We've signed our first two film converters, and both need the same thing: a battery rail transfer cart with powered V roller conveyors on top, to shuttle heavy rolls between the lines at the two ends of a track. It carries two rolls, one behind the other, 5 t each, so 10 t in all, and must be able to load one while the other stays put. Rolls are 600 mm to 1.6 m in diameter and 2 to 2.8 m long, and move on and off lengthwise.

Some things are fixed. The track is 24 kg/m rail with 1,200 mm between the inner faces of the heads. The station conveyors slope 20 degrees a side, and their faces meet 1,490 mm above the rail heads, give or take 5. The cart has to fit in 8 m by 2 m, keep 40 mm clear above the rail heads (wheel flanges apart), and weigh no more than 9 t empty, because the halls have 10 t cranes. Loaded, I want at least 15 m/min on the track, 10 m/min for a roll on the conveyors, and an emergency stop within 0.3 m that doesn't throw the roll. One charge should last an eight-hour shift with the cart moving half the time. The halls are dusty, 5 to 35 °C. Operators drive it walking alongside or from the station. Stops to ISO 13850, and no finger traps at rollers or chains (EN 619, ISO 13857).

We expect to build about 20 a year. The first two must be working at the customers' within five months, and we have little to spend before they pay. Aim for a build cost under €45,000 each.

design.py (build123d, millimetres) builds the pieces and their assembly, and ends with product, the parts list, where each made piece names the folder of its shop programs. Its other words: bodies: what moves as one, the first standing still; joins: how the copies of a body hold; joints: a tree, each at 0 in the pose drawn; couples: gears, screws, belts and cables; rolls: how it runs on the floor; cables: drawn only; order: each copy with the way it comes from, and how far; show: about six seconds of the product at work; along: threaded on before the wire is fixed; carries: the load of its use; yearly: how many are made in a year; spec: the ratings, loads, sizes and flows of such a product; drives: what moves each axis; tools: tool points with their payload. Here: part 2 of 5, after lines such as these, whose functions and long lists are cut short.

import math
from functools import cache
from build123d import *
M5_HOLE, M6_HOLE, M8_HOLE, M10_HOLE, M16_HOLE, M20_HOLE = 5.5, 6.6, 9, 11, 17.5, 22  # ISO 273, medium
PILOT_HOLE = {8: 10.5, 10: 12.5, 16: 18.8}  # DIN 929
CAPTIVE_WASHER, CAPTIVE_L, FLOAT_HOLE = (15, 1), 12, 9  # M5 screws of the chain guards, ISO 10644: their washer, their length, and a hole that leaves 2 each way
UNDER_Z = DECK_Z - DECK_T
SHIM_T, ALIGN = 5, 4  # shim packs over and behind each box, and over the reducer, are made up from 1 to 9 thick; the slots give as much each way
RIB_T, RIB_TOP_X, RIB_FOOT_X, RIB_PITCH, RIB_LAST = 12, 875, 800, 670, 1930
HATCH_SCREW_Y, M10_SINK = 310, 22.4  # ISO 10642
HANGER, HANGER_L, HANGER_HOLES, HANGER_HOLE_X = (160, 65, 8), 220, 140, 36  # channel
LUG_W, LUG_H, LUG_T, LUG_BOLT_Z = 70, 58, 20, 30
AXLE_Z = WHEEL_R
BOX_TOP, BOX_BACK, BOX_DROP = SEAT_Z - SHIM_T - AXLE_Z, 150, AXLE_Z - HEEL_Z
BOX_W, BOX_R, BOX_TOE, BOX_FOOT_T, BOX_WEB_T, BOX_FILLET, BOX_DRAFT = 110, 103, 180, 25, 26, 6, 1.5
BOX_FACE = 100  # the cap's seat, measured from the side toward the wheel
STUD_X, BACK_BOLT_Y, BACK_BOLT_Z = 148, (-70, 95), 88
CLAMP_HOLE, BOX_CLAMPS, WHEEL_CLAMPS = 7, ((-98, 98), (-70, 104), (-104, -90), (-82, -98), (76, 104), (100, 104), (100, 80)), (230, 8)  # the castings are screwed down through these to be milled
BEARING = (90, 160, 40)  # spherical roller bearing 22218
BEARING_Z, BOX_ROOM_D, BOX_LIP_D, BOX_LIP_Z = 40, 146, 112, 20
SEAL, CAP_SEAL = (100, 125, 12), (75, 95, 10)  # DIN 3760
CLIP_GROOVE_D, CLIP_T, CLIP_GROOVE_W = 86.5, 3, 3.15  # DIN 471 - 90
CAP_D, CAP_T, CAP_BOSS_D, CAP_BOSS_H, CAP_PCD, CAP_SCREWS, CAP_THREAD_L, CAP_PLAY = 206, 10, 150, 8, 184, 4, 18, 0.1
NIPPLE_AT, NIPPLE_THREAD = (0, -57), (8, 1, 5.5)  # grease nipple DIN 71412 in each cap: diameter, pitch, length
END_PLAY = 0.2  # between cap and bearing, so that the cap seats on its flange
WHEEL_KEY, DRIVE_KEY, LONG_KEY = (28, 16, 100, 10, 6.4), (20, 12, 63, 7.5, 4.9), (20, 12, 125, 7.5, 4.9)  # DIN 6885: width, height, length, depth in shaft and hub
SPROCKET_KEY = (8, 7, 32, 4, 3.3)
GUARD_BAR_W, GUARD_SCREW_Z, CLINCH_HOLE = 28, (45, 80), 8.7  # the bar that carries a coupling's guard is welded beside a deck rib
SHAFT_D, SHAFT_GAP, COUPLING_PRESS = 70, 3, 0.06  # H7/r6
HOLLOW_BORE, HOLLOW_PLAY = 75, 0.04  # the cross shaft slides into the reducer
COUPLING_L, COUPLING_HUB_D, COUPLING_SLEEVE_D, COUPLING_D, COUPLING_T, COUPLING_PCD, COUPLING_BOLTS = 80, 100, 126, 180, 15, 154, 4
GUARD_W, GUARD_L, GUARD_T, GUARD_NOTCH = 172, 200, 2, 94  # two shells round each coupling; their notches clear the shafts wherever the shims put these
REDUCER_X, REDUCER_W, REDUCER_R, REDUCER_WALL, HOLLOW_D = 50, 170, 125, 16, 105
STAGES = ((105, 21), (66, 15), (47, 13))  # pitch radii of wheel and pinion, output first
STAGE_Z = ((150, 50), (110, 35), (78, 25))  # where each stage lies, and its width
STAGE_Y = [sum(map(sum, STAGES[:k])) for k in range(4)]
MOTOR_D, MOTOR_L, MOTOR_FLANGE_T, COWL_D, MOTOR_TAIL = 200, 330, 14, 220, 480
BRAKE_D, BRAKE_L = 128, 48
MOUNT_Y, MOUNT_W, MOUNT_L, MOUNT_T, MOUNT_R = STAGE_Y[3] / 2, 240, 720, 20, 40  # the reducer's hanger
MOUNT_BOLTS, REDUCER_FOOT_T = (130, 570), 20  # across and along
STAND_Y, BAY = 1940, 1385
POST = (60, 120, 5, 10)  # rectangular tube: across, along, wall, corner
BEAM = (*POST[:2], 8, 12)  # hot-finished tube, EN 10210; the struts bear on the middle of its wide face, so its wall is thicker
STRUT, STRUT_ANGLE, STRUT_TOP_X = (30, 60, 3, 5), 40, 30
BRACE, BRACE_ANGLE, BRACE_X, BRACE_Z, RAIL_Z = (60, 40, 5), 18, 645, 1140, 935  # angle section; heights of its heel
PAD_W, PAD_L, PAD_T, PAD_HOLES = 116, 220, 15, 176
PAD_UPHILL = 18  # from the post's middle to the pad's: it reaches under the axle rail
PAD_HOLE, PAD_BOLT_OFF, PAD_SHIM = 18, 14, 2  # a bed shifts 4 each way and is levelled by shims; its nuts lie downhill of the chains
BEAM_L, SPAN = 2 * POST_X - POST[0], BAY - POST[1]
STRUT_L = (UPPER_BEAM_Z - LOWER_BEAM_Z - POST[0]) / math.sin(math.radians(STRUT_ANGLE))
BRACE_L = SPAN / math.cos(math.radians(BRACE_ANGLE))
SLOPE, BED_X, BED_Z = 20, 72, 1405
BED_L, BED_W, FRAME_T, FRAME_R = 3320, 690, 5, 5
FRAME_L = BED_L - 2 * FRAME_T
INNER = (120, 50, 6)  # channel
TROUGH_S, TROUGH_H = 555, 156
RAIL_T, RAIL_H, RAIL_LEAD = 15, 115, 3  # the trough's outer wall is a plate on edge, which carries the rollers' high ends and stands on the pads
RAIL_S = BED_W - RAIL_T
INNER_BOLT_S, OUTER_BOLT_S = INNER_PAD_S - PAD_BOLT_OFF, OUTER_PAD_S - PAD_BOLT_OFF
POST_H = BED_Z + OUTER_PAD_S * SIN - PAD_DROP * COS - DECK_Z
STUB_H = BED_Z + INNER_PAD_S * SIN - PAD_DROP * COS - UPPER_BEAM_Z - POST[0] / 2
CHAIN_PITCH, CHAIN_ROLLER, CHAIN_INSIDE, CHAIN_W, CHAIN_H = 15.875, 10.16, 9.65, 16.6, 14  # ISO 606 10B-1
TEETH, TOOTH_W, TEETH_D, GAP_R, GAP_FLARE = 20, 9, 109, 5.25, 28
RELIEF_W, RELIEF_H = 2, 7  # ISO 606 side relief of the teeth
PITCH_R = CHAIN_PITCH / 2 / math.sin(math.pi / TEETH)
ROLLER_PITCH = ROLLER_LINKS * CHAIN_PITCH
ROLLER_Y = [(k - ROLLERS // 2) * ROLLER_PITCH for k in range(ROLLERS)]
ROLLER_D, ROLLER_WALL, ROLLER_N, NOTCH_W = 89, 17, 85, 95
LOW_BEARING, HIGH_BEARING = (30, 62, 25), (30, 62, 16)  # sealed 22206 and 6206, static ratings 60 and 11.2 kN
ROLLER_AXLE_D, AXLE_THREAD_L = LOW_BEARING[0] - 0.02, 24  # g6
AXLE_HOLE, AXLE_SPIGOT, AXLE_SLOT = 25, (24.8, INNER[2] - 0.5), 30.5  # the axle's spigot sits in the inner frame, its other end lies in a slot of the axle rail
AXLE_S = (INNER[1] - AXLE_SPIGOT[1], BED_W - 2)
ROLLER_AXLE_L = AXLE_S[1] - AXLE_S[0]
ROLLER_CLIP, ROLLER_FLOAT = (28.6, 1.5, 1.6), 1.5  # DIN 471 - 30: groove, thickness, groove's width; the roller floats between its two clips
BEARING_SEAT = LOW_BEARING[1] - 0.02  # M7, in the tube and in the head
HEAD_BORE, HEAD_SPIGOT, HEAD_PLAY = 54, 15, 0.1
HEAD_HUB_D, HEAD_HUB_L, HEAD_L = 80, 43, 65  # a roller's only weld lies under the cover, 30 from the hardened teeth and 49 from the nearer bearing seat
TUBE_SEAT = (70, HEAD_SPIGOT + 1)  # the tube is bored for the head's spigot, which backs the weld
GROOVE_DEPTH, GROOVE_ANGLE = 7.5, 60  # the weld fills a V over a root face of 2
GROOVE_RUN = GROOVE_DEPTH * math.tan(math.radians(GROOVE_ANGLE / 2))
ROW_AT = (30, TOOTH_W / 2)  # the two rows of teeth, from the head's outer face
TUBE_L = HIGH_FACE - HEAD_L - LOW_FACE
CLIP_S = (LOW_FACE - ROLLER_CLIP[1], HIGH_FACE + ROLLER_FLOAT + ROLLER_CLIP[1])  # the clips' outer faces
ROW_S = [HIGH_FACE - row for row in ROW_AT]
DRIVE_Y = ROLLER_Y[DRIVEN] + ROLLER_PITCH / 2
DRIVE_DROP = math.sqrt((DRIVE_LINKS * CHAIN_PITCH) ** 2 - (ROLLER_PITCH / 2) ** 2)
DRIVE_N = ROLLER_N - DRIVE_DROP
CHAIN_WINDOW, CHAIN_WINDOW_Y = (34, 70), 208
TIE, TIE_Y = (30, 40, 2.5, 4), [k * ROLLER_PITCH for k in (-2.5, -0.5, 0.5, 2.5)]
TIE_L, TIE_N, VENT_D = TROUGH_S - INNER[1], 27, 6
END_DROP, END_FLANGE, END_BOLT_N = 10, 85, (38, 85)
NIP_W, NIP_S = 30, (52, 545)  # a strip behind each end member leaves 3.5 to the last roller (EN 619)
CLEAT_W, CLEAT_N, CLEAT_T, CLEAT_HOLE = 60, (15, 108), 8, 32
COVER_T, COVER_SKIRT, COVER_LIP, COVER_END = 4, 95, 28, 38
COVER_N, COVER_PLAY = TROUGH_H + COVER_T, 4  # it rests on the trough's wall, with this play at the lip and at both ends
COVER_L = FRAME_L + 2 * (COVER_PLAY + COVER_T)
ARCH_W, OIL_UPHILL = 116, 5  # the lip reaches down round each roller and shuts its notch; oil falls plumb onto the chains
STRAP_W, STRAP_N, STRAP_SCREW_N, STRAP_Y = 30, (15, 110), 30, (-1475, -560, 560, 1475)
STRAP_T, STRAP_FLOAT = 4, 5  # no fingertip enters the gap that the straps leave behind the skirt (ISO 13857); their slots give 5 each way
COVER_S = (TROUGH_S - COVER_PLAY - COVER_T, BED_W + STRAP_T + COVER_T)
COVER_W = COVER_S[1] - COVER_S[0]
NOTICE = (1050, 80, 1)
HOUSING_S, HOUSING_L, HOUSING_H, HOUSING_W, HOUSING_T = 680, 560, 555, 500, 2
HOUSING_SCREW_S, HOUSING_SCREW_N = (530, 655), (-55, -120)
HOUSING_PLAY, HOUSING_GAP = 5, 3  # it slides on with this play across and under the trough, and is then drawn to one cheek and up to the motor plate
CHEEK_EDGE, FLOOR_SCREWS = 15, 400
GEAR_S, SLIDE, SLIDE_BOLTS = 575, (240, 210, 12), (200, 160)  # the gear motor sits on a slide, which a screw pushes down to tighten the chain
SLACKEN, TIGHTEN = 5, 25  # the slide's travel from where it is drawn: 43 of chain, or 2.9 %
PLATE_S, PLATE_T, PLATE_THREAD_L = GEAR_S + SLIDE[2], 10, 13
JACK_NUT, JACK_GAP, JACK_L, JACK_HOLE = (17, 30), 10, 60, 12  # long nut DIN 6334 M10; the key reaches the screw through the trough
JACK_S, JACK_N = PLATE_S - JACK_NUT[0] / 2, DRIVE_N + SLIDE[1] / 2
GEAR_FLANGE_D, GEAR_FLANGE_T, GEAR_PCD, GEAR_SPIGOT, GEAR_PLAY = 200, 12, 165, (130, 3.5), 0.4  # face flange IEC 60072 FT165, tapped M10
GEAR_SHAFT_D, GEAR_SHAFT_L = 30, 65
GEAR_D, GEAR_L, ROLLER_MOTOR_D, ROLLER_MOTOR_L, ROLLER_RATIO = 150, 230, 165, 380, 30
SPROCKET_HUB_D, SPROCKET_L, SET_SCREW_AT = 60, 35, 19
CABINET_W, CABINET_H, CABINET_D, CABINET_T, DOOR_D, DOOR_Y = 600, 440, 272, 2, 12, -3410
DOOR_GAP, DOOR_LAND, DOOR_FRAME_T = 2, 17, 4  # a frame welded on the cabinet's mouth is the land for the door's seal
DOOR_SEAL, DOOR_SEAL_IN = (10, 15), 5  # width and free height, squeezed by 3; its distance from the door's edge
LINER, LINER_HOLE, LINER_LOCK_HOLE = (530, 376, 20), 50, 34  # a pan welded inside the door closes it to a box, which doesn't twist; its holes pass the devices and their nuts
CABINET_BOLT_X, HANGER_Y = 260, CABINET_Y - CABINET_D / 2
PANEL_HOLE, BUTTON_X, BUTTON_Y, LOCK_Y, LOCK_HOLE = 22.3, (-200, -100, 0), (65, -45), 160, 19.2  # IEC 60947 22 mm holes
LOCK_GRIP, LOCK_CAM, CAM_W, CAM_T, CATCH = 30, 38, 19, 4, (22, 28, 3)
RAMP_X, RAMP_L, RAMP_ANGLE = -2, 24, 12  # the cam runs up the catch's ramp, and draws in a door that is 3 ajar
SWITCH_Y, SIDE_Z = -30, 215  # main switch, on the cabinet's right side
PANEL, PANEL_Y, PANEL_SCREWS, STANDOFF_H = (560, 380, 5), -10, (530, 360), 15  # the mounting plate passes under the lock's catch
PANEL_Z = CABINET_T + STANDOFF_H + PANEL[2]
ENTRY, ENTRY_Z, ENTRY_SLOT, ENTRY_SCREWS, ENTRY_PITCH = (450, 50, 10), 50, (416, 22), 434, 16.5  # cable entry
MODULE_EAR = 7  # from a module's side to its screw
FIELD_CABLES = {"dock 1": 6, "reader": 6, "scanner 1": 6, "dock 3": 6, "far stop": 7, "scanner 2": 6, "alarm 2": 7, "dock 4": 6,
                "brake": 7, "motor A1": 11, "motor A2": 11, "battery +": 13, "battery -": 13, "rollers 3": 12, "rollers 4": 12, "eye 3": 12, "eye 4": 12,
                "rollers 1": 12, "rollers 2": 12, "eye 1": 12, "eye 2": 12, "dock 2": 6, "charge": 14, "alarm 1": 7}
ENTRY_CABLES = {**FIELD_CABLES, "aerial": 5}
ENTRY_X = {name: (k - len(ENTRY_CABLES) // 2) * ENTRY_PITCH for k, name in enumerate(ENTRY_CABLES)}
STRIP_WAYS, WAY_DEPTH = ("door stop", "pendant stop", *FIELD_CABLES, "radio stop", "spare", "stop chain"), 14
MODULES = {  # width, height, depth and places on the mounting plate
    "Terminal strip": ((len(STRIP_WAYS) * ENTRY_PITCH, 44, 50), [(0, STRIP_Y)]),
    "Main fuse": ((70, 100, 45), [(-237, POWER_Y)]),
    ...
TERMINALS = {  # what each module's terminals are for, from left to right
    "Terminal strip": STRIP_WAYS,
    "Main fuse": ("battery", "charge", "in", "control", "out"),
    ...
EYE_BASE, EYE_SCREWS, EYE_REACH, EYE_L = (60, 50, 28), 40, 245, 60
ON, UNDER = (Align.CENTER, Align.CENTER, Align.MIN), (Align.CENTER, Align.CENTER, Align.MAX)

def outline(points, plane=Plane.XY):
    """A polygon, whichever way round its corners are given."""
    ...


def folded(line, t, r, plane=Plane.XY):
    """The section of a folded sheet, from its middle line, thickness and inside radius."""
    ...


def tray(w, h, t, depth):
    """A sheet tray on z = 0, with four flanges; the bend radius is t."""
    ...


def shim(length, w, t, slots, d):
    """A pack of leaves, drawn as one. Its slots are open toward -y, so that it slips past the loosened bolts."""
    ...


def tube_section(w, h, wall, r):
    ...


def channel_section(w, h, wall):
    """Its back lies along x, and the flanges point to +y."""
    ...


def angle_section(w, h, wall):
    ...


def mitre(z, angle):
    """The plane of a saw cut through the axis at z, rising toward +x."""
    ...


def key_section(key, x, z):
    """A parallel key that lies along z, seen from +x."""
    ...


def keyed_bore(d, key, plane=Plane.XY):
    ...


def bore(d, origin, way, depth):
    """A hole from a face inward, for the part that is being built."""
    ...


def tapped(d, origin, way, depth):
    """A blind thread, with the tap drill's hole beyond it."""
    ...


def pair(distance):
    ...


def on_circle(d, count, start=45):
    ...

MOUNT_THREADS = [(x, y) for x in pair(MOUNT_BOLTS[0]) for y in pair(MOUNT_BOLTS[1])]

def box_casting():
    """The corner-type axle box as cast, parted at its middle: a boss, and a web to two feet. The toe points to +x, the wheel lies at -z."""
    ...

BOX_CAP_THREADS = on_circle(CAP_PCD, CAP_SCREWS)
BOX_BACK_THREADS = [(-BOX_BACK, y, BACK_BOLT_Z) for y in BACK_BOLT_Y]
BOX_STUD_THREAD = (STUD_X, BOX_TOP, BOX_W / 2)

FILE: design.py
@cache
def make_axle_box():
    bearing, seal = BEARING[1] / 2, SEAL[1] / 2
    with BuildPart() as box:
        add(box_casting())
        with Locations((-BOX_BACK, BOX_TOP, 0)):  # the machined top, back and sides
            Box(4 * BOX_R, 4 * BOX_R, BOX_W, align=(Align.MIN, Align.MAX, Align.MIN), mode=Mode.INTERSECT)
        with Locations((0, 0, BOX_FACE)):  # the cap's seat
            Cylinder(BOX_R + 5, BOX_W, align=ON, mode=Mode.SUBTRACT)
        revolve(outline([(0, 0), (seal + 1, 0), (seal, 1), (seal, SEAL[2]), (BOX_LIP_D / 2, SEAL[2]), (BOX_LIP_D / 2, BOX_LIP_Z), (BOX_ROOM_D / 2, BOX_LIP_Z),
                         (BOX_ROOM_D / 2, BEARING_Z), (bearing, BEARING_Z), (bearing, BOX_FACE - 1), (bearing + 1, BOX_FACE), (0, BOX_FACE)], Plane.XZ), Axis.Z, mode=Mode.SUBTRACT)
        for x, y in BOX_CAP_THREADS:
            tapped(10, (x, y, BOX_FACE), (0, 0, -1), CAP_THREAD_L)
        for place in BOX_BACK_THREADS:
            bore(20, place, (1, 0, 0), BOX_FOOT_T)
        bore(20, BOX_STUD_THREAD, (0, -1, 0), BOX_FOOT_T + 10)
        with Locations(*BOX_CLAMPS):
            Hole(CLAMP_HOLE / 2)
    return box.part


def make_mirrored_axle_box():
    with BuildPart() as box:
        add(mirror(make_axle_box(), Plane.YZ, mode=Mode.PRIVATE))
    return box.part


TOP_SHIM_X, BACK_SHIM_Y = (BOX_TOE - BOX_BACK) / 2, (BOX_TOP - BOX_DROP) / 2  # the middles of the box's two feet


def make_top_shim():
    return shim(BOX_TOE + BOX_BACK, BOX_W, SHIM_T, [(STUD_X - TOP_SHIM_X, 0)], M20_HOLE)


def make_back_shim():
    return shim(BOX_TOP + BOX_DROP, BOX_W, SHIM_T, [(y - BACK_SHIM_Y, BACK_BOLT_Z - BOX_W / 2) for y in BACK_BOLT_Y], M20_HOLE)


CAP_SPIGOT = BOX_FACE - BEARING_Z - BEARING[2] - END_PLAY


def cap(open_):
    """Grease goes in here and through both rows of rollers. The seal by the wheel has its lip outward, so spent grease lifts it and leaves, and no pressure builds up."""
    spigot, top = (BEARING[1] - CAP_PLAY) / 2, CAP_T + CAP_BOSS_H
    with BuildPart() as part:
        revolve(outline([(0, 0), (BOX_ROOM_D / 2, 0), (BOX_ROOM_D / 2, -CAP_SPIGOT), (spigot - 1, -CAP_SPIGOT), (spigot, 1 - CAP_SPIGOT), (spigot, 0), (CAP_D / 2, 0),
                         (CAP_D / 2, CAP_T - 1), (CAP_D / 2 - 1, CAP_T), (CAP_BOSS_D / 2, CAP_T), (CAP_BOSS_D / 2 - CAP_BOSS_H, top), (0, top)], Plane.XZ), Axis.Z)
        with Locations(*BOX_CAP_THREADS):
            Hole(M10_HOLE / 2)
        bore(NIPPLE_THREAD[0], (*NIPPLE_AT, top), (0, 0, -1), top)
        if open_:
            seal = CAP_SEAL[1] / 2
            revolve(outline([(0, 0), (seal - 6, 0), (seal - 6, top - CAP_SEAL[2]), (seal, top - CAP_SEAL[2]), (seal, top - 1), (seal + 1, top), (0, top)], Plane.XZ), Axis.Z, mode=Mode.SUBTRACT)
    return part.part


def make_blind_cap():
    return cap(False)


def make_open_cap():
    return cap(True)


def make_grease_nipple():
    """Its head points to +x."""
    d, _, deep = NIPPLE_THREAD
    with BuildPart() as nipple:
        Cylinder(d / 2, deep, align=UNDER)
        with BuildSketch():
            RegularPolygon(4.5, 6, major_radius=False, rotation=30)
        extrude(amount=12.5)
        revolve(outline([(0, 0), (0, 3), (4.5, 3), (5.9, 2.45), (7.3, 2.45), (8.3, 3.25), (9.4, 3.25), (12, 1.6), (12, 0)], Plane.XY.offset(8)), Axis((0, 0, 8), (1, 0, 0)))
        bore(2.5, (0, 0, -deep), (0, 0, 1), deep + 8)
    return nipple.part


def make_axle_bearing_outer():
    with BuildPart() as ring:
        Cylinder(BEARING[1] / 2, BEARING[2], align=ON)
        chamfer(ring.edges().filter_by(GeomType.CIRCLE), 1.5)
        Hole(70)
    return ring.part


def make_axle_bearing_inner():
    """With its two rows of rollers, each drawn as a ring."""
    r, w = BEARING[0] / 2, BEARING[2]
    with BuildPart() as ring:
        revolve(outline([(r, 1.5), (r + 1.5, 0), (54, 0), (54, 3), (69.95, 3), (69.95, 18), (56, 18), (56, w - 18), (69.95, w - 18), (69.95, w - 3), (54, w - 3), (54, w), (r + 1.5, w), (r, w - 1.5)], Plane.XZ), Axis.Z)
    return ring.part


def lip_seal(d, outside, w):
    """Its back lies on z = 0, and the lip points to +z."""
    r, big = d / 2, outside / 2
    with BuildPart() as seal:
        revolve(outline([(r + 2, 0), (big, 0), (big, w), (big - 2, w), (big - 2, 2.5), (r + 4, 2.5), (r + 4, w), (r + 2, w), (r, 0.7 * w)], Plane.XZ), Axis.Z)
    return seal.part


def make_box_seal():
    return lip_seal(*SEAL)


def make_cap_seal():
    return lip_seal(*CAP_SEAL)


def circlip(groove_d, t, band, shift, lug_r, eye, gap):
    with BuildPart() as clip:
        with BuildSketch():
            with Locations((0, -shift)):
                Circle(groove_d / 2 + band)
            with Locations(*[(x, groove_d / 2 + lug_r - 1) for x in pair(gap + 2 * lug_r - 2)]):  # lugs for the pliers
                Circle(lug_r)
                Circle(eye / 2, mode=Mode.SUBTRACT)
            Circle(groove_d / 2, mode=Mode.SUBTRACT)
            Rectangle(gap, groove_d, align=(Align.CENTER, Align.MIN), mode=Mode.SUBTRACT)
        extrude(amount=t)
    return clip.part


def make_circlip():
    return circlip(CLIP_GROOVE_D, CLIP_T, 6.7, 1.5, 4.5, 3.5, 10)


def parallel_key(key):
    with BuildPart() as part:
        extrude(key_section(key, 0, 0), key[1])
    return part.part


def make_wheel_key():
    return parallel_key(WHEEL_KEY)


def make_coupling_key():
    return parallel_key(DRIVE_KEY)


def make_reducer_key():
    return parallel_key(LONG_KEY)


def make_sprocket_key():
    return parallel_key(SPROCKET_KEY)


# ================================================================ travel drive: z along the axle, x up, y toward the motor
COUPLING_HOLES = on_circle(COUPLING_PCD, COUPLING_BOLTS)


def coupling_half(hole):
    """Crowned hub and toothed sleeve, drawn as one without their teeth."""
    with BuildPart() as half:
        Cylinder(COUPLING_D / 2, COUPLING_T, align=ON)
        Cylinder(COUPLING_SLEEVE_D / 2, COUPLING_L - 18, align=ON)
        Cylinder(COUPLING_HUB_D / 2, COUPLING_L, align=ON)
        extrude(keyed_bore(SHAFT_D, DRIVE_KEY), COUPLING_L, mode=Mode.SUBTRACT)
        with Locations(*COUPLING_HOLES):
            Hole(hole / 2)
    return half.part


def make_coupling_plain_half():
    return coupling_half(M10_HOLE)


def make_coupling_tapped_half():
    return coupling_half(10)


def make_guard_shell():
    """Half of a coupling's guard; one shape serves above and below."""
    with BuildPart() as shell:
        add(tray(GUARD_W, GUARD_L, GUARD_T, GUARD_L / 2))
        bore(GUARD_NOTCH, (-GUARD_W, 0, GUARD_L / 2), (1, 0, 0), 2 * GUARD_W)
        for z in GUARD_SCREW_Z:
            bore(CLINCH_HOLE, (0, GUARD_L / 2, GUARD_L / 2 - z), (0, -1, 0), GUARD_T)
    return shell.part


GUARD_BAR_HOLES = [(0, AXLE_Z + side * z) for side in (-1, 1) for z in GUARD_SCREW_Z]


def make_guard_bar():
    with BuildPart() as bar:
        with BuildSketch() as sketch:
            with Locations((0, UNDER_Z)):
                Rectangle(GUARD_BAR_W, UNDER_Z - AXLE_Z + GUARD_L / 2, align=(Align.CENTER, Align.MAX))
            fillet(sketch.vertices().group_by(Axis.Y)[0], 8)
            with Locations(*GUARD_BAR_HOLES):
                Circle(M6_HOLE / 2, mode=Mode.SUBTRACT)
        extrude(amount=RIB_T)
    return bar.part


def make_clinch_nut():
    with BuildPart() as nut:
        Cylinder(5.5, 4, align=ON)
        Cylinder(CLINCH_HOLE / 2, 0.9, align=UNDER)
        Hole(3)
    return nut.part


def make_reducer_case():
    middle, length = STAGE_Y[3] / 2, STAGE_Y[3]
    with BuildPart() as case:
        with BuildSketch(Plane.XY.offset(REDUCER_X)):
            with Locations((0, middle)):
                SlotCenterToCenter(length, 2 * REDUCER_R, rotation=90)
            with Locations((BOX_TOP, MOUNT_Y)):  # foot
                Rectangle(BOX_TOP - 60, length + 160, align=(Align.MAX, Align.CENTER))
                Rectangle(REDUCER_FOOT_T, MOUNT_BOLTS[1] + 50, align=(Align.MAX, Align.CENTER))
        extrude(amount=REDUCER_W)
        with BuildSketch(Plane.XY.offset(REDUCER_X + REDUCER_WALL)):  # oil room
            with Locations((0, middle)):
                SlotCenterToCenter(length, 2 * (REDUCER_R - REDUCER_WALL - 2), rotation=90)
        extrude(amount=REDUCER_W - 2 * REDUCER_WALL, mode=Mode.SUBTRACT)
        Hole(HOLLOW_D / 2 + 0.05)
        for y in STAGE_Y[1:3]:
            bore(24.1, (0, y, REDUCER_X + 4), (0, 0, 1), REDUCER_W - 8)
        bore(40, (0, length, REDUCER_X), (0, 0, 1), REDUCER_WALL)
        for z, y in MOUNT_THREADS:
            bore(M16_HOLE, (BOX_TOP, MOUNT_Y + y, REDUCER_X + REDUCER_W / 2 + z), (-1, 0, 0), REDUCER_FOOT_T)
    return case.part


def make_reducer_shim():
    return shim(REDUCER_W, 40, SHIM_T, [(x, 0) for x in pair(MOUNT_BOLTS[0])], M16_HOLE)


def gear_disc(stage, which):
    """A wheel (0) or pinion (1) of the reducer, at its pitch circle."""
    z, width = STAGE_Z[stage]
    with Locations((0, 0, z)):
        Cylinder(STAGES[stage][which] - 0.1, width, align=ON)


def make_reducer_output():
    with BuildPart() as shaft:
        with Locations((0, 0, REDUCER_X - 3)):
            Cylinder(HOLLOW_D / 2, REDUCER_W + 6, align=ON)
        with Locations((0, 0, REDUCER_X + REDUCER_WALL + 0.1)):
            Cylinder(HOLLOW_D / 2 + 5, REDUCER_W - 2 * REDUCER_WALL - 0.2, align=ON)
        gear_disc(0, 0)
        extrude(keyed_bore(HOLLOW_BORE, LONG_KEY), 2 * REDUCER_W, mode=Mode.SUBTRACT)
    return shaft.part


def lay_shaft(stage):
    with BuildPart() as shaft:
        with Locations((0, 0, REDUCER_X + 4.1)):
            Cylinder(12, REDUCER_W - 8.2, align=ON)
        gear_disc(stage - 1, 1)
        gear_disc(stage, 0)
    return shaft.part


def make_reducer_slow_shaft():
    return lay_shaft(1)


def make_reducer_fast_shaft():
    return lay_shaft(2)


def make_travel_stator():
    """Its flange lies on z = 0, the body toward -z, the terminal box on top."""
    with BuildPart() as stator:
        Cylinder(REDUCER_R, MOTOR_FLANGE_T, align=UNDER)
        Cylinder(MOTOR_D / 2, MOTOR_L, align=UNDER)
        with BuildSketch(Plane.XY.offset(-MOTOR_FLANGE_T)):  # heads of the flange bolts
            with PolarLocations(112, 4, 45):
                RegularPolygon(10, 6)
        extrude(amount=-8)
        with Locations((MOTOR_D / 2 + 15, 0, -130)):
            Box(70, 110, 110)
        with Locations((0, 0, -25)):
            Cylinder(61, MOTOR_L - 50, align=UNDER, mode=Mode.SUBTRACT)
        Hole(15.05)
    return stator.part


def make_travel_rotor():
    """Pinion, armature, commutator and the tail that carries brake disc and fan."""
    pinion = STAGE_Z[2][0] + STAGE_Z[2][1] - REDUCER_X
    with BuildPart() as rotor:
        revolve(outline([(0, pinion), (STAGES[2][1] - 0.1, pinion), (STAGES[2][1] - 0.1, 10), (15, 10), (15, -25.1), (20, -25.1), (20, -45), (60, -45), (60, -225), (38, -235), (38, -290), (20, -290),
                         (20, 25.1 - MOTOR_L), (15, 25.1 - MOTOR_L), (15, -MOTOR_L), (10, -MOTOR_L), (10, 30 - MOTOR_TAIL), (0, 30 - MOTOR_TAIL)], Plane.XZ), Axis.Z)
    return rotor.part


def make_brake_body():
    """Coil body and pressure plate, on three sleeves; the motor's end shield is z = 0."""
    with BuildPart() as body:
        with Locations((0, 0, -9.2)):
            Cylinder(BRAKE_D / 2, BRAKE_L - 9.2, align=UNDER)
        with PolarLocations(56, 3):
            Cylinder(5, 10, align=UNDER)
        Hole(19)
    return body.part


def make_brake_disc():
    with BuildPart() as disc:
        with Locations((0, 0, -0.1)):
            Cylinder(48, 9, align=UNDER)
            Cylinder(17, 20, align=UNDER)
        Hole(10)
    return disc.part


def make_motor_fan():
    with BuildPart() as fan:
        Cylinder(18, 40, align=UNDER)
        Cylinder(85, 3, align=UNDER)
        with PolarLocations(52, 9):
            Box(70, 3, 36, align=UNDER)
        Hole(10)
    return fan.part


def make_motor_cowl():
    length = MOTOR_TAIL - MOTOR_L + 50
    with BuildPart() as cowl:
        Cylinder(COWL_D / 2, length, align=ON)
        fillet(cowl.edges().sort_by(Axis.Z)[0], 20)
        offset(amount=-2, openings=cowl.faces().sort_by(Axis.Z)[-1])
        with Locations((0, 0, length)):  # feet on the motor's body
            with PolarLocations(MOTOR_D / 2, 4, 45):
                Box(COWL_D / 2 - MOTOR_D / 2 - 1, 14, 30, align=(Align.MIN, Align.CENTER, Align.MAX))
        with BuildSketch():  # air inlet
            with PolarLocations(55, 16):
                SlotOverall(56, 7)
        extrude(amount=3, mode=Mode.SUBTRACT)
    return cowl.part


# ================================================================ stands
def post(length):
    with BuildPart() as tube:
        extrude(tube_section(*POST), length + POST[0])
        split(bisect_by=mitre(length, SLOPE), keep=Keep.BOTTOM)
    return tube.part


def make_middle_post():
    return post(POST_H)


def make_corner_post():
    with BuildPart() as part:
        add(post(POST_H))
        bore(PILOT_HOLE[16], (0, -POST[1] / 2, LUG_BOLT_Z), (0, 1, 0), POST[1])
    return part.part


def make_stub():
    return post(STUB_H)


EYE_THREADS = [(POST[0] / 2, 0, z) for z in pair(EYE_SCREWS)]


def make_beam():
    with BuildPart() as beam:
        extrude(tube_section(*BEAM), BEAM_L / 2, both=True)
    return beam.part


def make_end_beam():
    with BuildPart() as beam:
        extrude(tube_section(*BEAM), BEAM_L / 2, both=True)
        for place in EYE_THREADS:
            bore(5, place, (-1, 0, 0), BEAM[2])
    return beam.part


def mitred(section, length, angle):
    with BuildPart() as bar:
        extrude(section, length, both=True)
        split(bisect_by=mitre(length / 2, angle), keep=Keep.BOTTOM)
        split(bisect_by=mitre(-length / 2, angle), keep=Keep.TOP)
    return bar.part


def make_strut():
    return mitred(tube_section(*STRUT), STRUT_L, STRUT_ANGLE - 90)


def make_left_brace():
    return mitred(angle_section(*BRACE), BRACE_L, BRACE_ANGLE)


def make_right_brace():
    return mitred(angle_section(*BRACE), BRACE_L, -BRACE_ANGLE)


def make_side_rail():
    with BuildPart() as rail:
        extrude(angle_section(*BRACE), SPAN / 2, both=True)
    return rail.part


def make_pad():
    with BuildPart() as pad:
        with BuildSketch():
            with Locations((PAD_UPHILL, 0)):
                RectangleRounded(PAD_W, PAD_L, 6)
            with Locations(*[(-PAD_BOLT_OFF, y) for y in pair(PAD_HOLES)]):
                Circle(PAD_HOLE / 2, mode=Mode.SUBTRACT)
        extrude(amount=PAD_T)
    return pad.part


def make_pad_shim():
    return shim(PAD_L, PAD_W, PAD_SHIM, [(x, -PAD_BOLT_OFF - PAD_UPHILL) for x in pair(PAD_HOLES)], M10_HOLE)


# ================================================================ roller beds: x up the slope, z square to it
PAD_BOLT_Y = [bay + y for bay in (-BAY, 0, BAY) for y in pair(PAD_HOLES)]
INNER_HOLES = [(ROLLER_N - INNER[0] / 2, 0, y) for y in ROLLER_Y]
INNER_BOLTS = [(-INNER[0] / 2, INNER[1] - INNER_BOLT_S, y) for y in PAD_BOLT_Y]
RAIL_THREADS = [(y, STRAP_SCREW_N, RAIL_T) for y in STRAP_Y]


def make_inner_frame():
    with BuildPart() as frame:
        extrude(channel_section(*INNER), FRAME_L / 2, both=True)
        for place in INNER_HOLES:
            bore(AXLE_HOLE, place, (0, 1, 0), INNER[2])
        for place in INNER_BOLTS:
            bore(PILOT_HOLE[10], place, (1, 0, 0), INNER[2])
    return frame.part


@cache
def make_right_trough():
    """Floor and inner wall of the outer frame, in which the chains run."""
    wall, floor = TROUGH_S + FRAME_T / 2, FRAME_T / 2
    with BuildPart() as trough:
        extrude(folded([(wall, TROUGH_H), (wall, floor), (RAIL_S, floor)], FRAME_T, FRAME_R, Plane.XZ), FRAME_L / 2, both=True)
        with BuildSketch(Plane.YZ.offset(TROUGH_S)):  # the rollers drop in
            with Locations(*[(y, ROLLER_N + NOTCH_W) for y in ROLLER_Y]):
                SlotCenterToCenter(2 * NOTCH_W, NOTCH_W, rotation=90)
        extrude(amount=FRAME_T, mode=Mode.SUBTRACT)
        with BuildSketch():  # the drive chain goes down
            with Locations(*[(ROW_S[0], DRIVE_Y + y) for y in pair(2 * CHAIN_WINDOW_Y)]):
                RectangleRounded(*CHAIN_WINDOW, 5)
        extrude(amount=FRAME_T, mode=Mode.SUBTRACT)
        bore(JACK_HOLE, (JACK_S, DRIVE_Y, 0), (0, 0, 1), FRAME_T)
        for y in TIE_Y:  # vents for the ties
            bore(VENT_D, (TROUGH_S, y, TIE_N), (1, 0, 0), FRAME_T)
        for y in PAD_BOLT_Y:
            bore(PILOT_HOLE[10], (OUTER_BOLT_S, y, 0), (0, 0, 1), FRAME_T)
    return trough.part


def make_left_trough():
    with BuildPart() as trough:
        add(mirror(make_right_trough(), Plane.XZ, mode=Mode.PRIVATE))
    return trough.part


def make_axle_rail():
    """It stands on y = 0. The axles lie in its slots, free to slide, so the bed's width needs no close tolerance."""
    seat = ROLLER_N + (AXLE_SLOT - LOW_BEARING[0]) / 2
    with BuildPart() as rail:
        with BuildSketch() as sketch:
            Rectangle(FRAME_L, RAIL_H, align=(Align.CENTER, Align.MIN))
            with Locations(*[(y, seat + AXLE_SLOT) for y in ROLLER_Y]):
                SlotCenterToCenter(2 * AXLE_SLOT, AXLE_SLOT, rotation=90, mode=Mode.SUBTRACT)
            chamfer(sketch.vertices().group_by(Axis.Y)[-1], RAIL_LEAD)
        extrude(amount=RAIL_T)
        for place in RAIL_THREADS:
            bore(5, place, (0, 0, -1), RAIL_T)
    return rail.part


def make_tie():
    with BuildPart() as tie:
        extrude(tube_section(*TIE), TIE_L)
    return tie.part


def make_cleat():
    with BuildPart() as cleat:
        with BuildSketch():
            with Locations((0, CLEAT_N[0])):
                Rectangle(CLEAT_W, CLEAT_N[1] - CLEAT_N[0], align=Align.MIN)
            with Locations(*[(CLEAT_HOLE, n) for n in END_BOLT_N]):
                Circle(4, mode=Mode.SUBTRACT)
        extrude(amount=CLEAT_T / 2, both=True)
    return cleat.part


END_BOLTS = [(s, n) for s in (INNER[1] + CLEAT_HOLE, TROUGH_S - CLEAT_HOLE) for n in END_BOLT_N]


@cache
def make_end_member():
    """Its face lies on y = 0, and the flange reaches under the first roller."""
    low = FRAME_T / 2 - END_DROP
    with BuildPart() as member:
        extrude(folded([(FRAME_T / 2, INNER[0]), (FRAME_T / 2, low), (END_FLANGE, low)], FRAME_T, FRAME_R, Plane.YZ), BED_W, dir=(1, 0, 0))
        for s, n in END_BOLTS:
            bore(M8_HOLE, (s, 0, n), (0, 1, 0), FRAME_T)
    return member.part


def make_mirrored_end_member():
    with BuildPart() as member:
        add(mirror(make_end_member(), Plane.XZ, mode=Mode.PRIVATE))
    return member.part


def make_nip_strip():
    with BuildPart() as strip:
        Box(NIP_S[1] - NIP_S[0], NIP_W, FRAME_T, align=ON)
    return strip.part


def make_chain_cover():
    """Upside down, its top on z = 0."""
    x, top, arch = (COVER_W - COVER_T) / 2, COVER_T / 2, COVER_N - ROLLER_N
    with BuildPart() as cover:
        extrude(folded([(-x, COVER_LIP), (-x, top), (x, top), (x, COVER_SKIRT)], COVER_T, COVER_T, Plane.XZ), COVER_L / 2, both=True)
        with BuildSketch(Plane.YZ.offset(-x)):
            with Locations(*[(y, arch) for y in ROLLER_Y]):
                Rectangle(ARCH_W, arch - COVER_LIP, align=(Align.CENTER, Align.MAX))
        extrude(amount=top, both=True)
        for y in ROLLER_Y:
            bore(NOTCH_W, (-x - top, y, arch), (1, 0, 0), COVER_T)
        with Locations(*[(s + OIL_UPHILL - sum(COVER_S) / 2, y + ROLLER_PITCH / 2) for s in ROW_S for y in ROLLER_Y[:-1]]):  # oil holes over both rows of chains
            Hole(VENT_D / 2)
    return cover.part


def make_cover_end():
    with BuildPart() as end:
        with BuildSketch() as sketch:
            Rectangle(COVER_W - 2 * COVER_T, COVER_END - COVER_T, align=(Align.CENTER, Align.MAX))
            fillet(sketch.vertices().group_by(Axis.Y)[-1], COVER_T)
        extrude(amount=COVER_T / 2, both=True)
    return end.part


def make_cover_strap():
    with BuildPart() as strap:
        with BuildSketch():
            with Locations((0, sum(STRAP_N) / 2)):
                RectangleRounded(STRAP_W, STRAP_N[1] - STRAP_N[0], 4)
            with Locations((0, STRAP_SCREW_N)):
                SlotOverall(5 + 2 * STRAP_FLOAT, FLOAT_HOLE, mode=Mode.SUBTRACT)
        extrude(amount=STRAP_T)
    return strap.part


def make_notice_plate():
    with BuildPart() as plate:
        with BuildSketch():
            RectangleRounded(*NOTICE[:2], 3)
        extrude(amount=NOTICE[2])
    return plate.part


GEAR_BOLTS = on_circle(GEAR_PCD, 4)
SLIDE_THREADS = [(x, y) for x in pair(SLIDE_BOLTS[0]) for y in pair(SLIDE_BOLTS[1])]
HOUSING_INSIDE = HOUSING_L - 2 * HOUSING_T
PLATE_W, PLATE_H = HOUSING_INSIDE - 2 * HOUSING_PLAY, HOUSING_H - HOUSING_T
PLATE_THREADS = [(x, -PLATE_H, PLATE_T / 2) for x in pair(FLOOR_SCREWS)]
CHEEK_THREADS = [(s, n) for s in HOUSING_SCREW_S for n in HOUSING_SCREW_N]
FLOOR_HOLES = [(PLATE_S + PLATE_T / 2, y) for y in pair(FLOOR_SCREWS)]


def make_motor_plate():
    """Hangs under the trough, carries the gear motor and shuts the chain room."""
    with BuildPart() as plate:
        with BuildSketch():
            Rectangle(PLATE_W, PLATE_H, align=(Align.CENTER, Align.MAX))
            with Locations((0, DRIVE_N + (SLACKEN - TIGHTEN) / 2)):
                SlotCenterToCenter(SLACKEN + TIGHTEN, GEAR_SHAFT_D + 30, rotation=90, mode=Mode.SUBTRACT)
                with Locations(*SLIDE_THREADS):
                    SlotCenterToCenter(SLACKEN + TIGHTEN, M10_HOLE, rotation=90, mode=Mode.SUBTRACT)
        extrude(amount=PLATE_T)
        for place in PLATE_THREADS:
            tapped(5, place, (0, 1, 0), PLATE_THREAD_L)
    return plate.part


def make_housing_cheek():
    """It hangs under the trough, on one edge of the motor plate."""
    with BuildPart() as cheek:
        with BuildSketch() as sketch:
            with Locations((sum(HOUSING_SCREW_S) / 2, 0)):
                Rectangle(HOUSING_SCREW_S[1] - HOUSING_SCREW_S[0] + 2 * CHEEK_EDGE, CHEEK_EDGE - HOUSING_SCREW_N[1], align=(Align.CENTER, Align.MAX))
            fillet(sketch.vertices().group_by(Axis.Y)[0], 8)
            with Locations(*CHEEK_THREADS):
                Circle(2.5, mode=Mode.SUBTRACT)
        extrude(amount=HOUSING_PLAY)
    return cheek.part


def make_motor_slide():
    """The gear motor's flange lies on z = 0."""
    with BuildPart() as slide:
        with BuildSketch():
            RectangleRounded(*SLIDE[:2], 8)
            Circle((GEAR_SPIGOT[0] + GEAR_PLAY) / 2, mode=Mode.SUBTRACT)
            with Locations(*SLIDE_THREADS):
                Circle(5, mode=Mode.SUBTRACT)
        extrude(amount=SLIDE[2])
        with Locations(*[(x, y, SLIDE[2]) for x, y in GEAR_BOLTS]):
            CounterSinkHole(M10_HOLE / 2, M10_SINK / 2, counter_sink_angle=90)
    return slide.part


def make_drive_housing():
    face, back, y = HOUSING_S - HOUSING_T / 2, HOUSING_S - HOUSING_W, (HOUSING_L - HOUSING_T) / 2
    with BuildPart() as housing:
        extrude(folded([(back, -y), (face, -y), (face, y), (back, y)], HOUSING_T, HOUSING_T, Plane.XY.offset(-HOUSING_GAP)), HOUSING_H - HOUSING_GAP, dir=(0, 0, -1))
        for s, n in CHEEK_THREADS:
            bore(FLOAT_HOLE, (s, HOUSING_L / 2, n), (0, -1, 0), HOUSING_T)
    return housing.part


def make_housing_floor():
    with BuildPart() as floor:
        with BuildSketch() as sketch:
            with Locations((HOUSING_S - HOUSING_T, 0)):
                Rectangle(HOUSING_W - HOUSING_T, HOUSING_INSIDE, align=(Align.MAX, Align.CENTER))
            fillet(sketch.vertices(), HOUSING_T)
            with Locations(*FLOOR_HOLES):
                Circle(FLOAT_HOLE / 2, mode=Mode.SUBTRACT)
        extrude(amount=HOUSING_T)
    return floor.part

def make_roller_tube():
    """One length from its low face to the sprocket head: the low bearing sits in its own wall, so no seam lies under the roll or near that seat."""
    r, inside, seat, socket = ROLLER_D / 2, ROLLER_D / 2 - ROLLER_WALL, BEARING_SEAT / 2, TUBE_SEAT[0] / 2
    with BuildPart() as tube:
        revolve(outline([(inside, LOW_BEARING[2]), (seat, LOW_BEARING[2]), (seat, 0.5), (seat + 0.5, 0), (r - 1, 0), (r, 1), (r, TUBE_L - GROOVE_RUN), (r - GROOVE_DEPTH, TUBE_L),
                         (socket, TUBE_L), (socket, TUBE_L - TUBE_SEAT[1]), (inside, TUBE_L - TUBE_SEAT[1])], Plane.XZ), Axis.Z)
    return tube.part


CLIP_GROOVES = [(CLIP_S[0] - AXLE_S[0], CLIP_S[0] - AXLE_S[0] + ROLLER_CLIP[2]), (CLIP_S[1] - AXLE_S[0] - ROLLER_CLIP[2], CLIP_S[1] - AXLE_S[0])]


def make_roller_axle():
    r, (spigot, shoulder), groove = ROLLER_AXLE_D / 2, AXLE_SPIGOT, ROLLER_CLIP[0] / 2
    with BuildPart() as shaft:
        revolve(outline([(0, 0), (spigot / 2 - 0.5, 0), (spigot / 2, 0.5), (spigot / 2, shoulder), (r - 0.5, shoulder), (r, shoulder + 0.5), (r, ROLLER_AXLE_L - 1), (r - 1, ROLLER_AXLE_L), (0, ROLLER_AXLE_L)], Plane.XZ), Axis.Z)
        for a, b in CLIP_GROOVES:
            revolve(outline([(groove, a), (2 * r, a), (2 * r, b), (groove, b)], Plane.XZ), Axis.Z, mode=Mode.SUBTRACT)
        tapped(12, (0, 0, 0), (0, 0, 1), AXLE_THREAD_L)
    return shaft.part


def make_roller_clip():
    return circlip(*ROLLER_CLIP[:2], 2.8, 0.7, 3, 2, 3)


SPIGOT_R = (TUBE_SEAT[0] - HEAD_PLAY) / 2


def tooth_row(z):
    """The section of a row of teeth about z, with its side relief."""
    tips, half = TEETH_D / 2, TOOTH_W / 2
    return [(tips - RELIEF_H, z - half), (tips, z - half + RELIEF_W), (tips, z + half - RELIEF_W), (tips - RELIEF_H, z + half)]


@cache
def tooth_gaps():
    """The gaps of a 10B sprocket: a roller seat with two straight flanks; one lies on +x."""
    flare = math.radians(GAP_FLARE)
    foot = (PITCH_R - GAP_R * math.sin(flare), GAP_R * math.cos(flare))
    tip = (foot[0] + 7 * math.cos(flare), foot[1] + 7 * math.sin(flare))
    with BuildSketch() as gap:
        with BuildLine():
            ThreePointArc(foot, (PITCH_R - GAP_R, 0), (foot[0], -foot[1]))
            Polyline((foot[0], -foot[1]), (tip[0], -tip[1]), (TEETH_D / 2 + 2, 0), tip, foot)
        make_face()
    with BuildSketch() as gaps:
        with PolarLocations(0, TEETH):
            add(gap.sketch)
    return gaps.sketch


def make_sprocket_head():
    """Its outer face is z = 0."""
    hub, first, second = HEAD_HUB_D / 2, ROW_AT[1] + TOOTH_W / 2, ROW_AT[0] - TOOTH_W / 2
    r, seat, end = ROLLER_D / 2, BEARING_SEAT / 2, HEAD_L + HEAD_SPIGOT
    inside = [(HEAD_BORE / 2, end), (HEAD_BORE / 2, HIGH_BEARING[2]), (seat, HIGH_BEARING[2]), (seat, 0.5), (seat + 0.5, 0)]
    rows = [*tooth_row(ROW_AT[1]), (hub, first), (hub, second), *tooth_row(ROW_AT[0]), (hub, second + TOOTH_W)]
    neck = [(hub, HEAD_HUB_L), (r, HEAD_HUB_L), (r, HEAD_L - GROOVE_RUN), (r - GROOVE_DEPTH, HEAD_L), (SPIGOT_R, HEAD_L), (SPIGOT_R, end - 1), (SPIGOT_R - 1, end)]
    with BuildPart() as head:
        revolve(outline(inside + rows + neck, Plane.XZ), Axis.Z)
        extrude(tooth_gaps(), second + TOOTH_W, dir=(0, 0, 1), mode=Mode.SUBTRACT)
    return head.part


def bearing_ring(bearing, outer):
    """The outer ring with its seals, or the inner one with the rolling elements, which run in the outer's groove."""
    r, big, w = bearing[0] / 2, bearing[1] / 2, bearing[2]
    part = (r + big) / 2 + 0.05 * outer
    race = [(part, 0), (part, w / 4 - 0.05 * outer), (part + 3, w / 4 - 0.05 * outer), (part + 3, 3 * w / 4 + 0.05 * outer), (part, 3 * w / 4 + 0.05 * outer), (part, w)]
    seat = [(big - 0.5, w), (big, w - 0.5), (big, 0.5), (big - 0.5, 0)] if outer else [(r + 0.5, w), (r, w - 0.5), (r, 0.5), (r + 0.5, 0)]
    with BuildPart() as ring:
        revolve(outline(race + seat, Plane.XZ), Axis.Z)
    return ring.part


def make_roller_bearing_outer():
    return bearing_ring(LOW_BEARING, True)


def make_roller_bearing_inner():
    return bearing_ring(LOW_BEARING, False)


def make_sprocket_bearing_outer():
    return bearing_ring(HIGH_BEARING, True)


def make_sprocket_bearing_inner():
    return bearing_ring(HIGH_BEARING, False)


def chain(centres):
    """A closed chain round equal sprockets, anticlockwise; its side plates run through."""
    points, pins, along = [Vector(*c) for c in centres], [], 0
    for a, b, c in zip(points, points[1:] + points, points[2:] + points):
        way = (b - a).normalized()
        out = Vector(way.Y, -way.X) * PITCH_R
        run, wrap = (b - a).length / CHAIN_PITCH, way.get_angle(c - b) * TEETH / 360
        while len(pins) < along + run + wrap - 0.01:
            k = len(pins) - along
            pins.append(a + out + way * (k * CHAIN_PITCH) if k < run else b + out.rotate(Axis.Z, (k - run) * 360 / TEETH))
        along += run + wrap
    with BuildPart() as part:
        with BuildSketch():
            for r, mode in ((PITCH_R + CHAIN_H / 2, Mode.ADD), (PITCH_R - CHAIN_H / 2, Mode.SUBTRACT)):
                if len(centres) == 2:
                    SlotCenterToCenter(ROLLER_PITCH, 2 * r, mode=mode)
                else:
                    add(offset(outline(centres), r, mode=Mode.PRIVATE), mode=mode)
        extrude(amount=CHAIN_W / 2, both=True)
        Box(4 * ROLLER_PITCH, 4 * ROLLER_PITCH, CHAIN_INSIDE, mode=Mode.SUBTRACT)
        with Locations(*pins):
            Cylinder(CHAIN_ROLLER / 2, CHAIN_INSIDE)
    return part.part


def make_link_chain():
    return chain([(ROLLER_PITCH / 2, 0), (-ROLLER_PITCH / 2, 0)])


def make_drive_chain():
    return chain([(ROLLER_PITCH / 2, 0), (-ROLLER_PITCH / 2, 0), (0, -DRIVE_DROP)])


def make_motor_sprocket():
    with BuildPart() as sprocket:
        revolve(outline([(0, -TOOTH_W / 2), *tooth_row(0), (0, TOOTH_W / 2)], Plane.XZ), Axis.Z)
        extrude(tooth_gaps(), TOOTH_W, both=True, mode=Mode.SUBTRACT)
        with Locations((0, 0, TOOTH_W / 2)):
            Cylinder(SPROCKET_HUB_D / 2, SPROCKET_L, align=UNDER)
        extrude(keyed_bore(GEAR_SHAFT_D, SPROCKET_KEY), SPROCKET_L, both=True, mode=Mode.SUBTRACT)
        bore(6, (0, 0, -SET_SCREW_AT), (1, 0, 0), SPROCKET_HUB_D)
    return sprocket.part


SPROCKET_Z = ROW_S[0] - GEAR_S
GEAR_KEY_Z = SPROCKET_Z - 13


def make_roller_gearbox():
    """The flange lies on z = 0, the body toward -z."""
    spigot, proud = GEAR_SPIGOT[0] / 2, GEAR_SPIGOT[1]
    with BuildPart() as case:
        revolve(outline([(GEAR_SHAFT_D / 2 + 0.05, proud), (spigot - 0.5, proud), (spigot, proud - 0.5), (spigot, 0),
                         (GEAR_FLANGE_D / 2, 0), (GEAR_FLANGE_D / 2, -GEAR_FLANGE_T), (52, -GEAR_FLANGE_T), (52, -45), (GEAR_D / 2, -70), (GEAR_D / 2, -GEAR_L),
                         (GEAR_D / 2 - 14, -GEAR_L), (GEAR_D / 2 - 14, -85), (GEAR_SHAFT_D / 2 + 0.05, -85)], Plane.XZ), Axis.Z)
        for x, y in GEAR_BOLTS:
            bore(10, (x, y, 0), (0, 0, -1), GEAR_FLANGE_T)
    return case.part


def make_roller_gearbox_output():
    """Shaft and planet carriers; the gears in them aren't drawn."""
    with BuildPart() as shaft:
        revolve(outline([(0, GEAR_SHAFT_L), (GEAR_SHAFT_D / 2 - 1, GEAR_SHAFT_L), (GEAR_SHAFT_D / 2, GEAR_SHAFT_L - 1), (GEAR_SHAFT_D / 2, -85.1), (GEAR_D / 2 - 15, -85.1),
                         (GEAR_D / 2 - 15, 0.1 - GEAR_L), (10.5, 0.1 - GEAR_L), (10.5, 52 - GEAR_L), (0, 52 - GEAR_L)], Plane.XZ), Axis.Z)
        extrude(key_section(SPROCKET_KEY, GEAR_SHAFT_D / 2 - SPROCKET_KEY[3], GEAR_KEY_Z), SPROCKET_KEY[1], mode=Mode.SUBTRACT)
    return shaft.part


ROLLER_BOX = (ROLLER_MOTOR_D / 2 + 18, -170, 90)  # the terminal box: its height over the axis, its place and its length


def make_roller_stator():
    r, finned = ROLLER_MOTOR_D / 2, ROLLER_MOTOR_L - 140
    with BuildPart() as stator:
        Cylinder(r - 12, finned, align=UNDER)
        Cylinder(r - 4, 16, align=UNDER)
        with PolarLocations(r - 9, 20):  # cooling fins
            Box(10, 4, finned, align=UNDER)
        with Locations((0, 0, -finned)):  # fan cowl
            Cylinder(r, ROLLER_MOTOR_L - finned, align=UNDER)
        fillet(stator.edges().sort_by(Axis.Z)[0], 18)
        with Locations((0, ROLLER_BOX[0] - 10, ROLLER_BOX[1])):
            Box(80, 60, ROLLER_BOX[2])
        with Locations((0, 0, -20)):
            Cylinder(41, finned - 40, align=UNDER, mode=Mode.SUBTRACT)
        with Locations((0, 0, -finned - 3)):
            Cylinder(r - 3, ROLLER_MOTOR_L - finned - 23, align=UNDER, mode=Mode.SUBTRACT)
        Cylinder(10.05, finned + 3, align=UNDER, mode=Mode.SUBTRACT)
    return stator.part


def make_roller_rotor():
    """Sun pinion, magnet core and fan; the brake under the cowl isn't drawn."""
    end = 140 - ROLLER_MOTOR_L
    with BuildPart() as rotor:
        revolve(outline([(0, 50), (10, 50), (10, -20.1), (14, -20.1), (14, -50), (40, -50), (40, end + 50), (14, end + 50), (14, end + 20.1), (10, end + 20.1), (10, end - 60),
                         (65, end - 60), (65, end - 64), (16, end - 90), (0, end - 90)], Plane.XZ), Axis.Z)
    return rotor.part


# ================================================================ cabinet: x across, y up, z forward from its back
CABINET_BOLTS = [(sx * CABINET_BOLT_X, CABINET_D / 2 + z) for sx in (-1, 1) for z in pair(HANGER_HOLES)]
BUTTONS = [(x, y) for y in BUTTON_Y for x in BUTTON_X]
PANEL_CORNERS = [(x, PANEL_Y + y) for x in pair(PANEL_SCREWS[0]) for y in pair(PANEL_SCREWS[1])]


def module_ears(size):
    w, h, _ = size
    return [(x, 0) for x in pair(w + 2 * MODULE_EAR)] if w > 3 * h else [(0, y) for y in pair(h + 2 * MODULE_EAR)]


MODULE_SCREWS = [(x + a, y + b) for size, places in MODULES.values() for x, y in places for a, b in module_ears(size)]


def make_cabinet():
    """Its corners are welded shut."""
    top = CABINET_H / 2
    with BuildPart() as cabinet:
        add(tray(CABINET_W, CABINET_H, CABINET_T, CABINET_D))
        for x, z in CABINET_BOLTS:
            bore(M8_HOLE, (x, top, z), (0, -1, 0), CABINET_T)
        for x in pair(ENTRY_SCREWS):
            bore(M5_HOLE, (x, top, ENTRY_Z), (0, -1, 0), CABINET_T)
        with BuildSketch(Plane.XZ.offset(-top)):
            with Locations((0, ENTRY_Z)):
                RectangleRounded(*ENTRY_SLOT, 4)
        extrude(amount=CABINET_T, mode=Mode.SUBTRACT)
        bore(PANEL_HOLE, (CABINET_W / 2, SWITCH_Y, SIDE_Z), (-1, 0, 0), CABINET_T)
    return cabinet.part


def rim(inset, w, t, r):
    """A flat ring that follows the cabinet's outline, so far inside it."""
    with BuildPart() as ring:
        with BuildSketch():
            RectangleRounded(CABINET_W - 2 * inset, CABINET_H - 2 * inset, r)
            RectangleRounded(CABINET_W - 2 * (inset + w), CABINET_H - 2 * (inset + w), 5, mode=Mode.SUBTRACT)
        extrude(amount=t)
    return ring.part


def make_door_frame():
    return rim(0, DOOR_LAND, DOOR_FRAME_T, 1)


def make_door_seal():
    """At its free height; the profile's hollow isn't drawn."""
    return rim(DOOR_SEAL_IN, *DOOR_SEAL, DOOR_SEAL[0] + 5)


def make_door():
    """Seen from inside."""
    with BuildPart() as door:
        add(tray(CABINET_W, CABINET_H, CABINET_T, DOOR_D))
        with Locations(*[(-x, y) for x, y in BUTTONS]):
            Hole(PANEL_HOLE / 2)
        with Locations((0, LOCK_Y)):
            Hole(LOCK_HOLE / 2)
    return door.part


def make_door_liner():
    """Seen from the front; its rim is stitch-welded to the door."""
    w, h, depth = LINER
    with BuildPart() as liner:
        add(tray(w, h, CABINET_T, depth))
        with Locations(*BUTTONS):
            Hole(LINER_HOLE / 2)
        with Locations((0, LOCK_Y)):
            Hole(LINER_LOCK_HOLE / 2)
    return liner.part


def make_lock_catch():
    """The cam bears on z = 0, and comes from -x."""
    flat, high, t = CATCH
    ramp = math.radians(RAMP_ANGLE)
    with BuildPart() as catch:
        extrude(folded([(RAMP_X + flat, t / 2), (RAMP_X, t / 2), (RAMP_X - RAMP_L * math.cos(ramp), t / 2 + RAMP_L * math.sin(ramp))], t, t, Plane.XZ), high, dir=(0, -1, 0))
    return catch.part


def make_mounting_plate():
    with BuildPart() as plate:
        with BuildSketch():
            with Locations((0, PANEL_Y)):
                RectangleRounded(*PANEL[:2], 6)
            with Locations(*PANEL_CORNERS):
                Circle(M6_HOLE / 2, mode=Mode.SUBTRACT)
            with Locations(*MODULE_SCREWS):
                Circle(2.5, mode=Mode.SUBTRACT)
        extrude(amount=PANEL[2])
    return plate.part


def make_standoff():
    with BuildPart() as standoff:
        Cylinder(6, STANDOFF_H, align=ON)
        bore(6, (0, 0, STANDOFF_H), (0, 0, -1), STANDOFF_H - 3)
    return standoff.part


def module(name, fins=0):
    """A bought module with two screw ears, a row of terminals and, if it runs warm, fins."""
    w, h, d = size = MODULES[name][0]
    ways = len(TERMINALS[name])
    with BuildPart() as part:
        Box(w, h, d, align=ON)
        with Locations(*module_ears(size)):
            Box(2 * MODULE_EAR, 2 * MODULE_EAR, 4, align=ON)
            Hole(M5_HOLE / 2)
        with Locations((0, -h / 2, d)):  # step for the terminals
            Box(w, 24, 16, mode=Mode.SUBTRACT)
        with Locations((0, 6 - h / 2, d - 8)):
            with GridLocations(w / ways, 0, ways, 1):
                Cylinder(3.5, 4, align=ON)
        if fins:
            with Locations((0, h / 2, d / 2)):
                with GridLocations(w / fins, 0, fins, 1):
                    Box(w / fins / 2, 30, d - 20, mode=Mode.SUBTRACT)
    return part.part


def make_terminal_strip():
    """Field cables go in at the top, the cabinet's own wires at the front."""
    (_, high, _), _ = MODULES["Terminal strip"]
    with BuildPart() as strip:
        add(module("Terminal strip"))
        for name, d in FIELD_CABLES.items():
            bore(d + 0.6, (ENTRY_X[name], high / 2, ENTRY_Z - PANEL_Z), (0, -1, 0), WAY_DEPTH)
    return strip.part


def make_main_fuse():
    return module("Main fuse")


def make_main_contactor():
    return module("Main contactor")


def make_precharge_resistor():
    return module("Precharge resistor")


def make_safety_relay():
    return module("Safety relay")


def make_brake_relay():
    return module("Brake relay")


def make_traction_controller():
    return module("Traction controller", 12)


def make_roller_driver():
    return module("Roller driver", 4)


def make_converter():
    return module("Converter", 9)


def make_plc():
    return module("PLC")


def make_radio_receiver():
    return module("Radio receiver")


def make_branch_fuses():
    return module("Branch fuses")


def make_cable_entry():
    with BuildPart() as entry:
        with BuildSketch():
            RectangleRounded(*ENTRY[:2], 6)
            for name, d in ENTRY_CABLES.items():
                with Locations((ENTRY_X[name], 0)):
                    Circle(d / 2 + 0.3, mode=Mode.SUBTRACT)
            with Locations(*[(x, 0) for x in pair(ENTRY_SCREWS)]):
                Circle(2.5, mode=Mode.SUBTRACT)
        extrude(amount=ENTRY[2])
    return entry.part


def panel_device(front):
    """A 22 mm panel device: front is its head's half section, the stem with its terminals goes to -z."""
    with BuildPart() as device:
        revolve(outline([(0, -45), (10, -45), (10, -16), (11, -16), (11, 0), *front, (0, front[-1][1])], Plane.XZ), Axis.Z)
    return device.part


def make_signal_lamp():
    return panel_device([(14.5, 0), (14.5, 4), (13.5, 4), (13.5, 10), (10, 13)])


def make_start_button():
    return panel_device([(14.5, 0), (14.5, 10), (11.5, 10), (11.5, 12)])


def make_stop_button():
    return panel_device([(15, 0), (15, 11), (9, 11), (9, 20), (20, 20), (20, 32), (15, 39)])
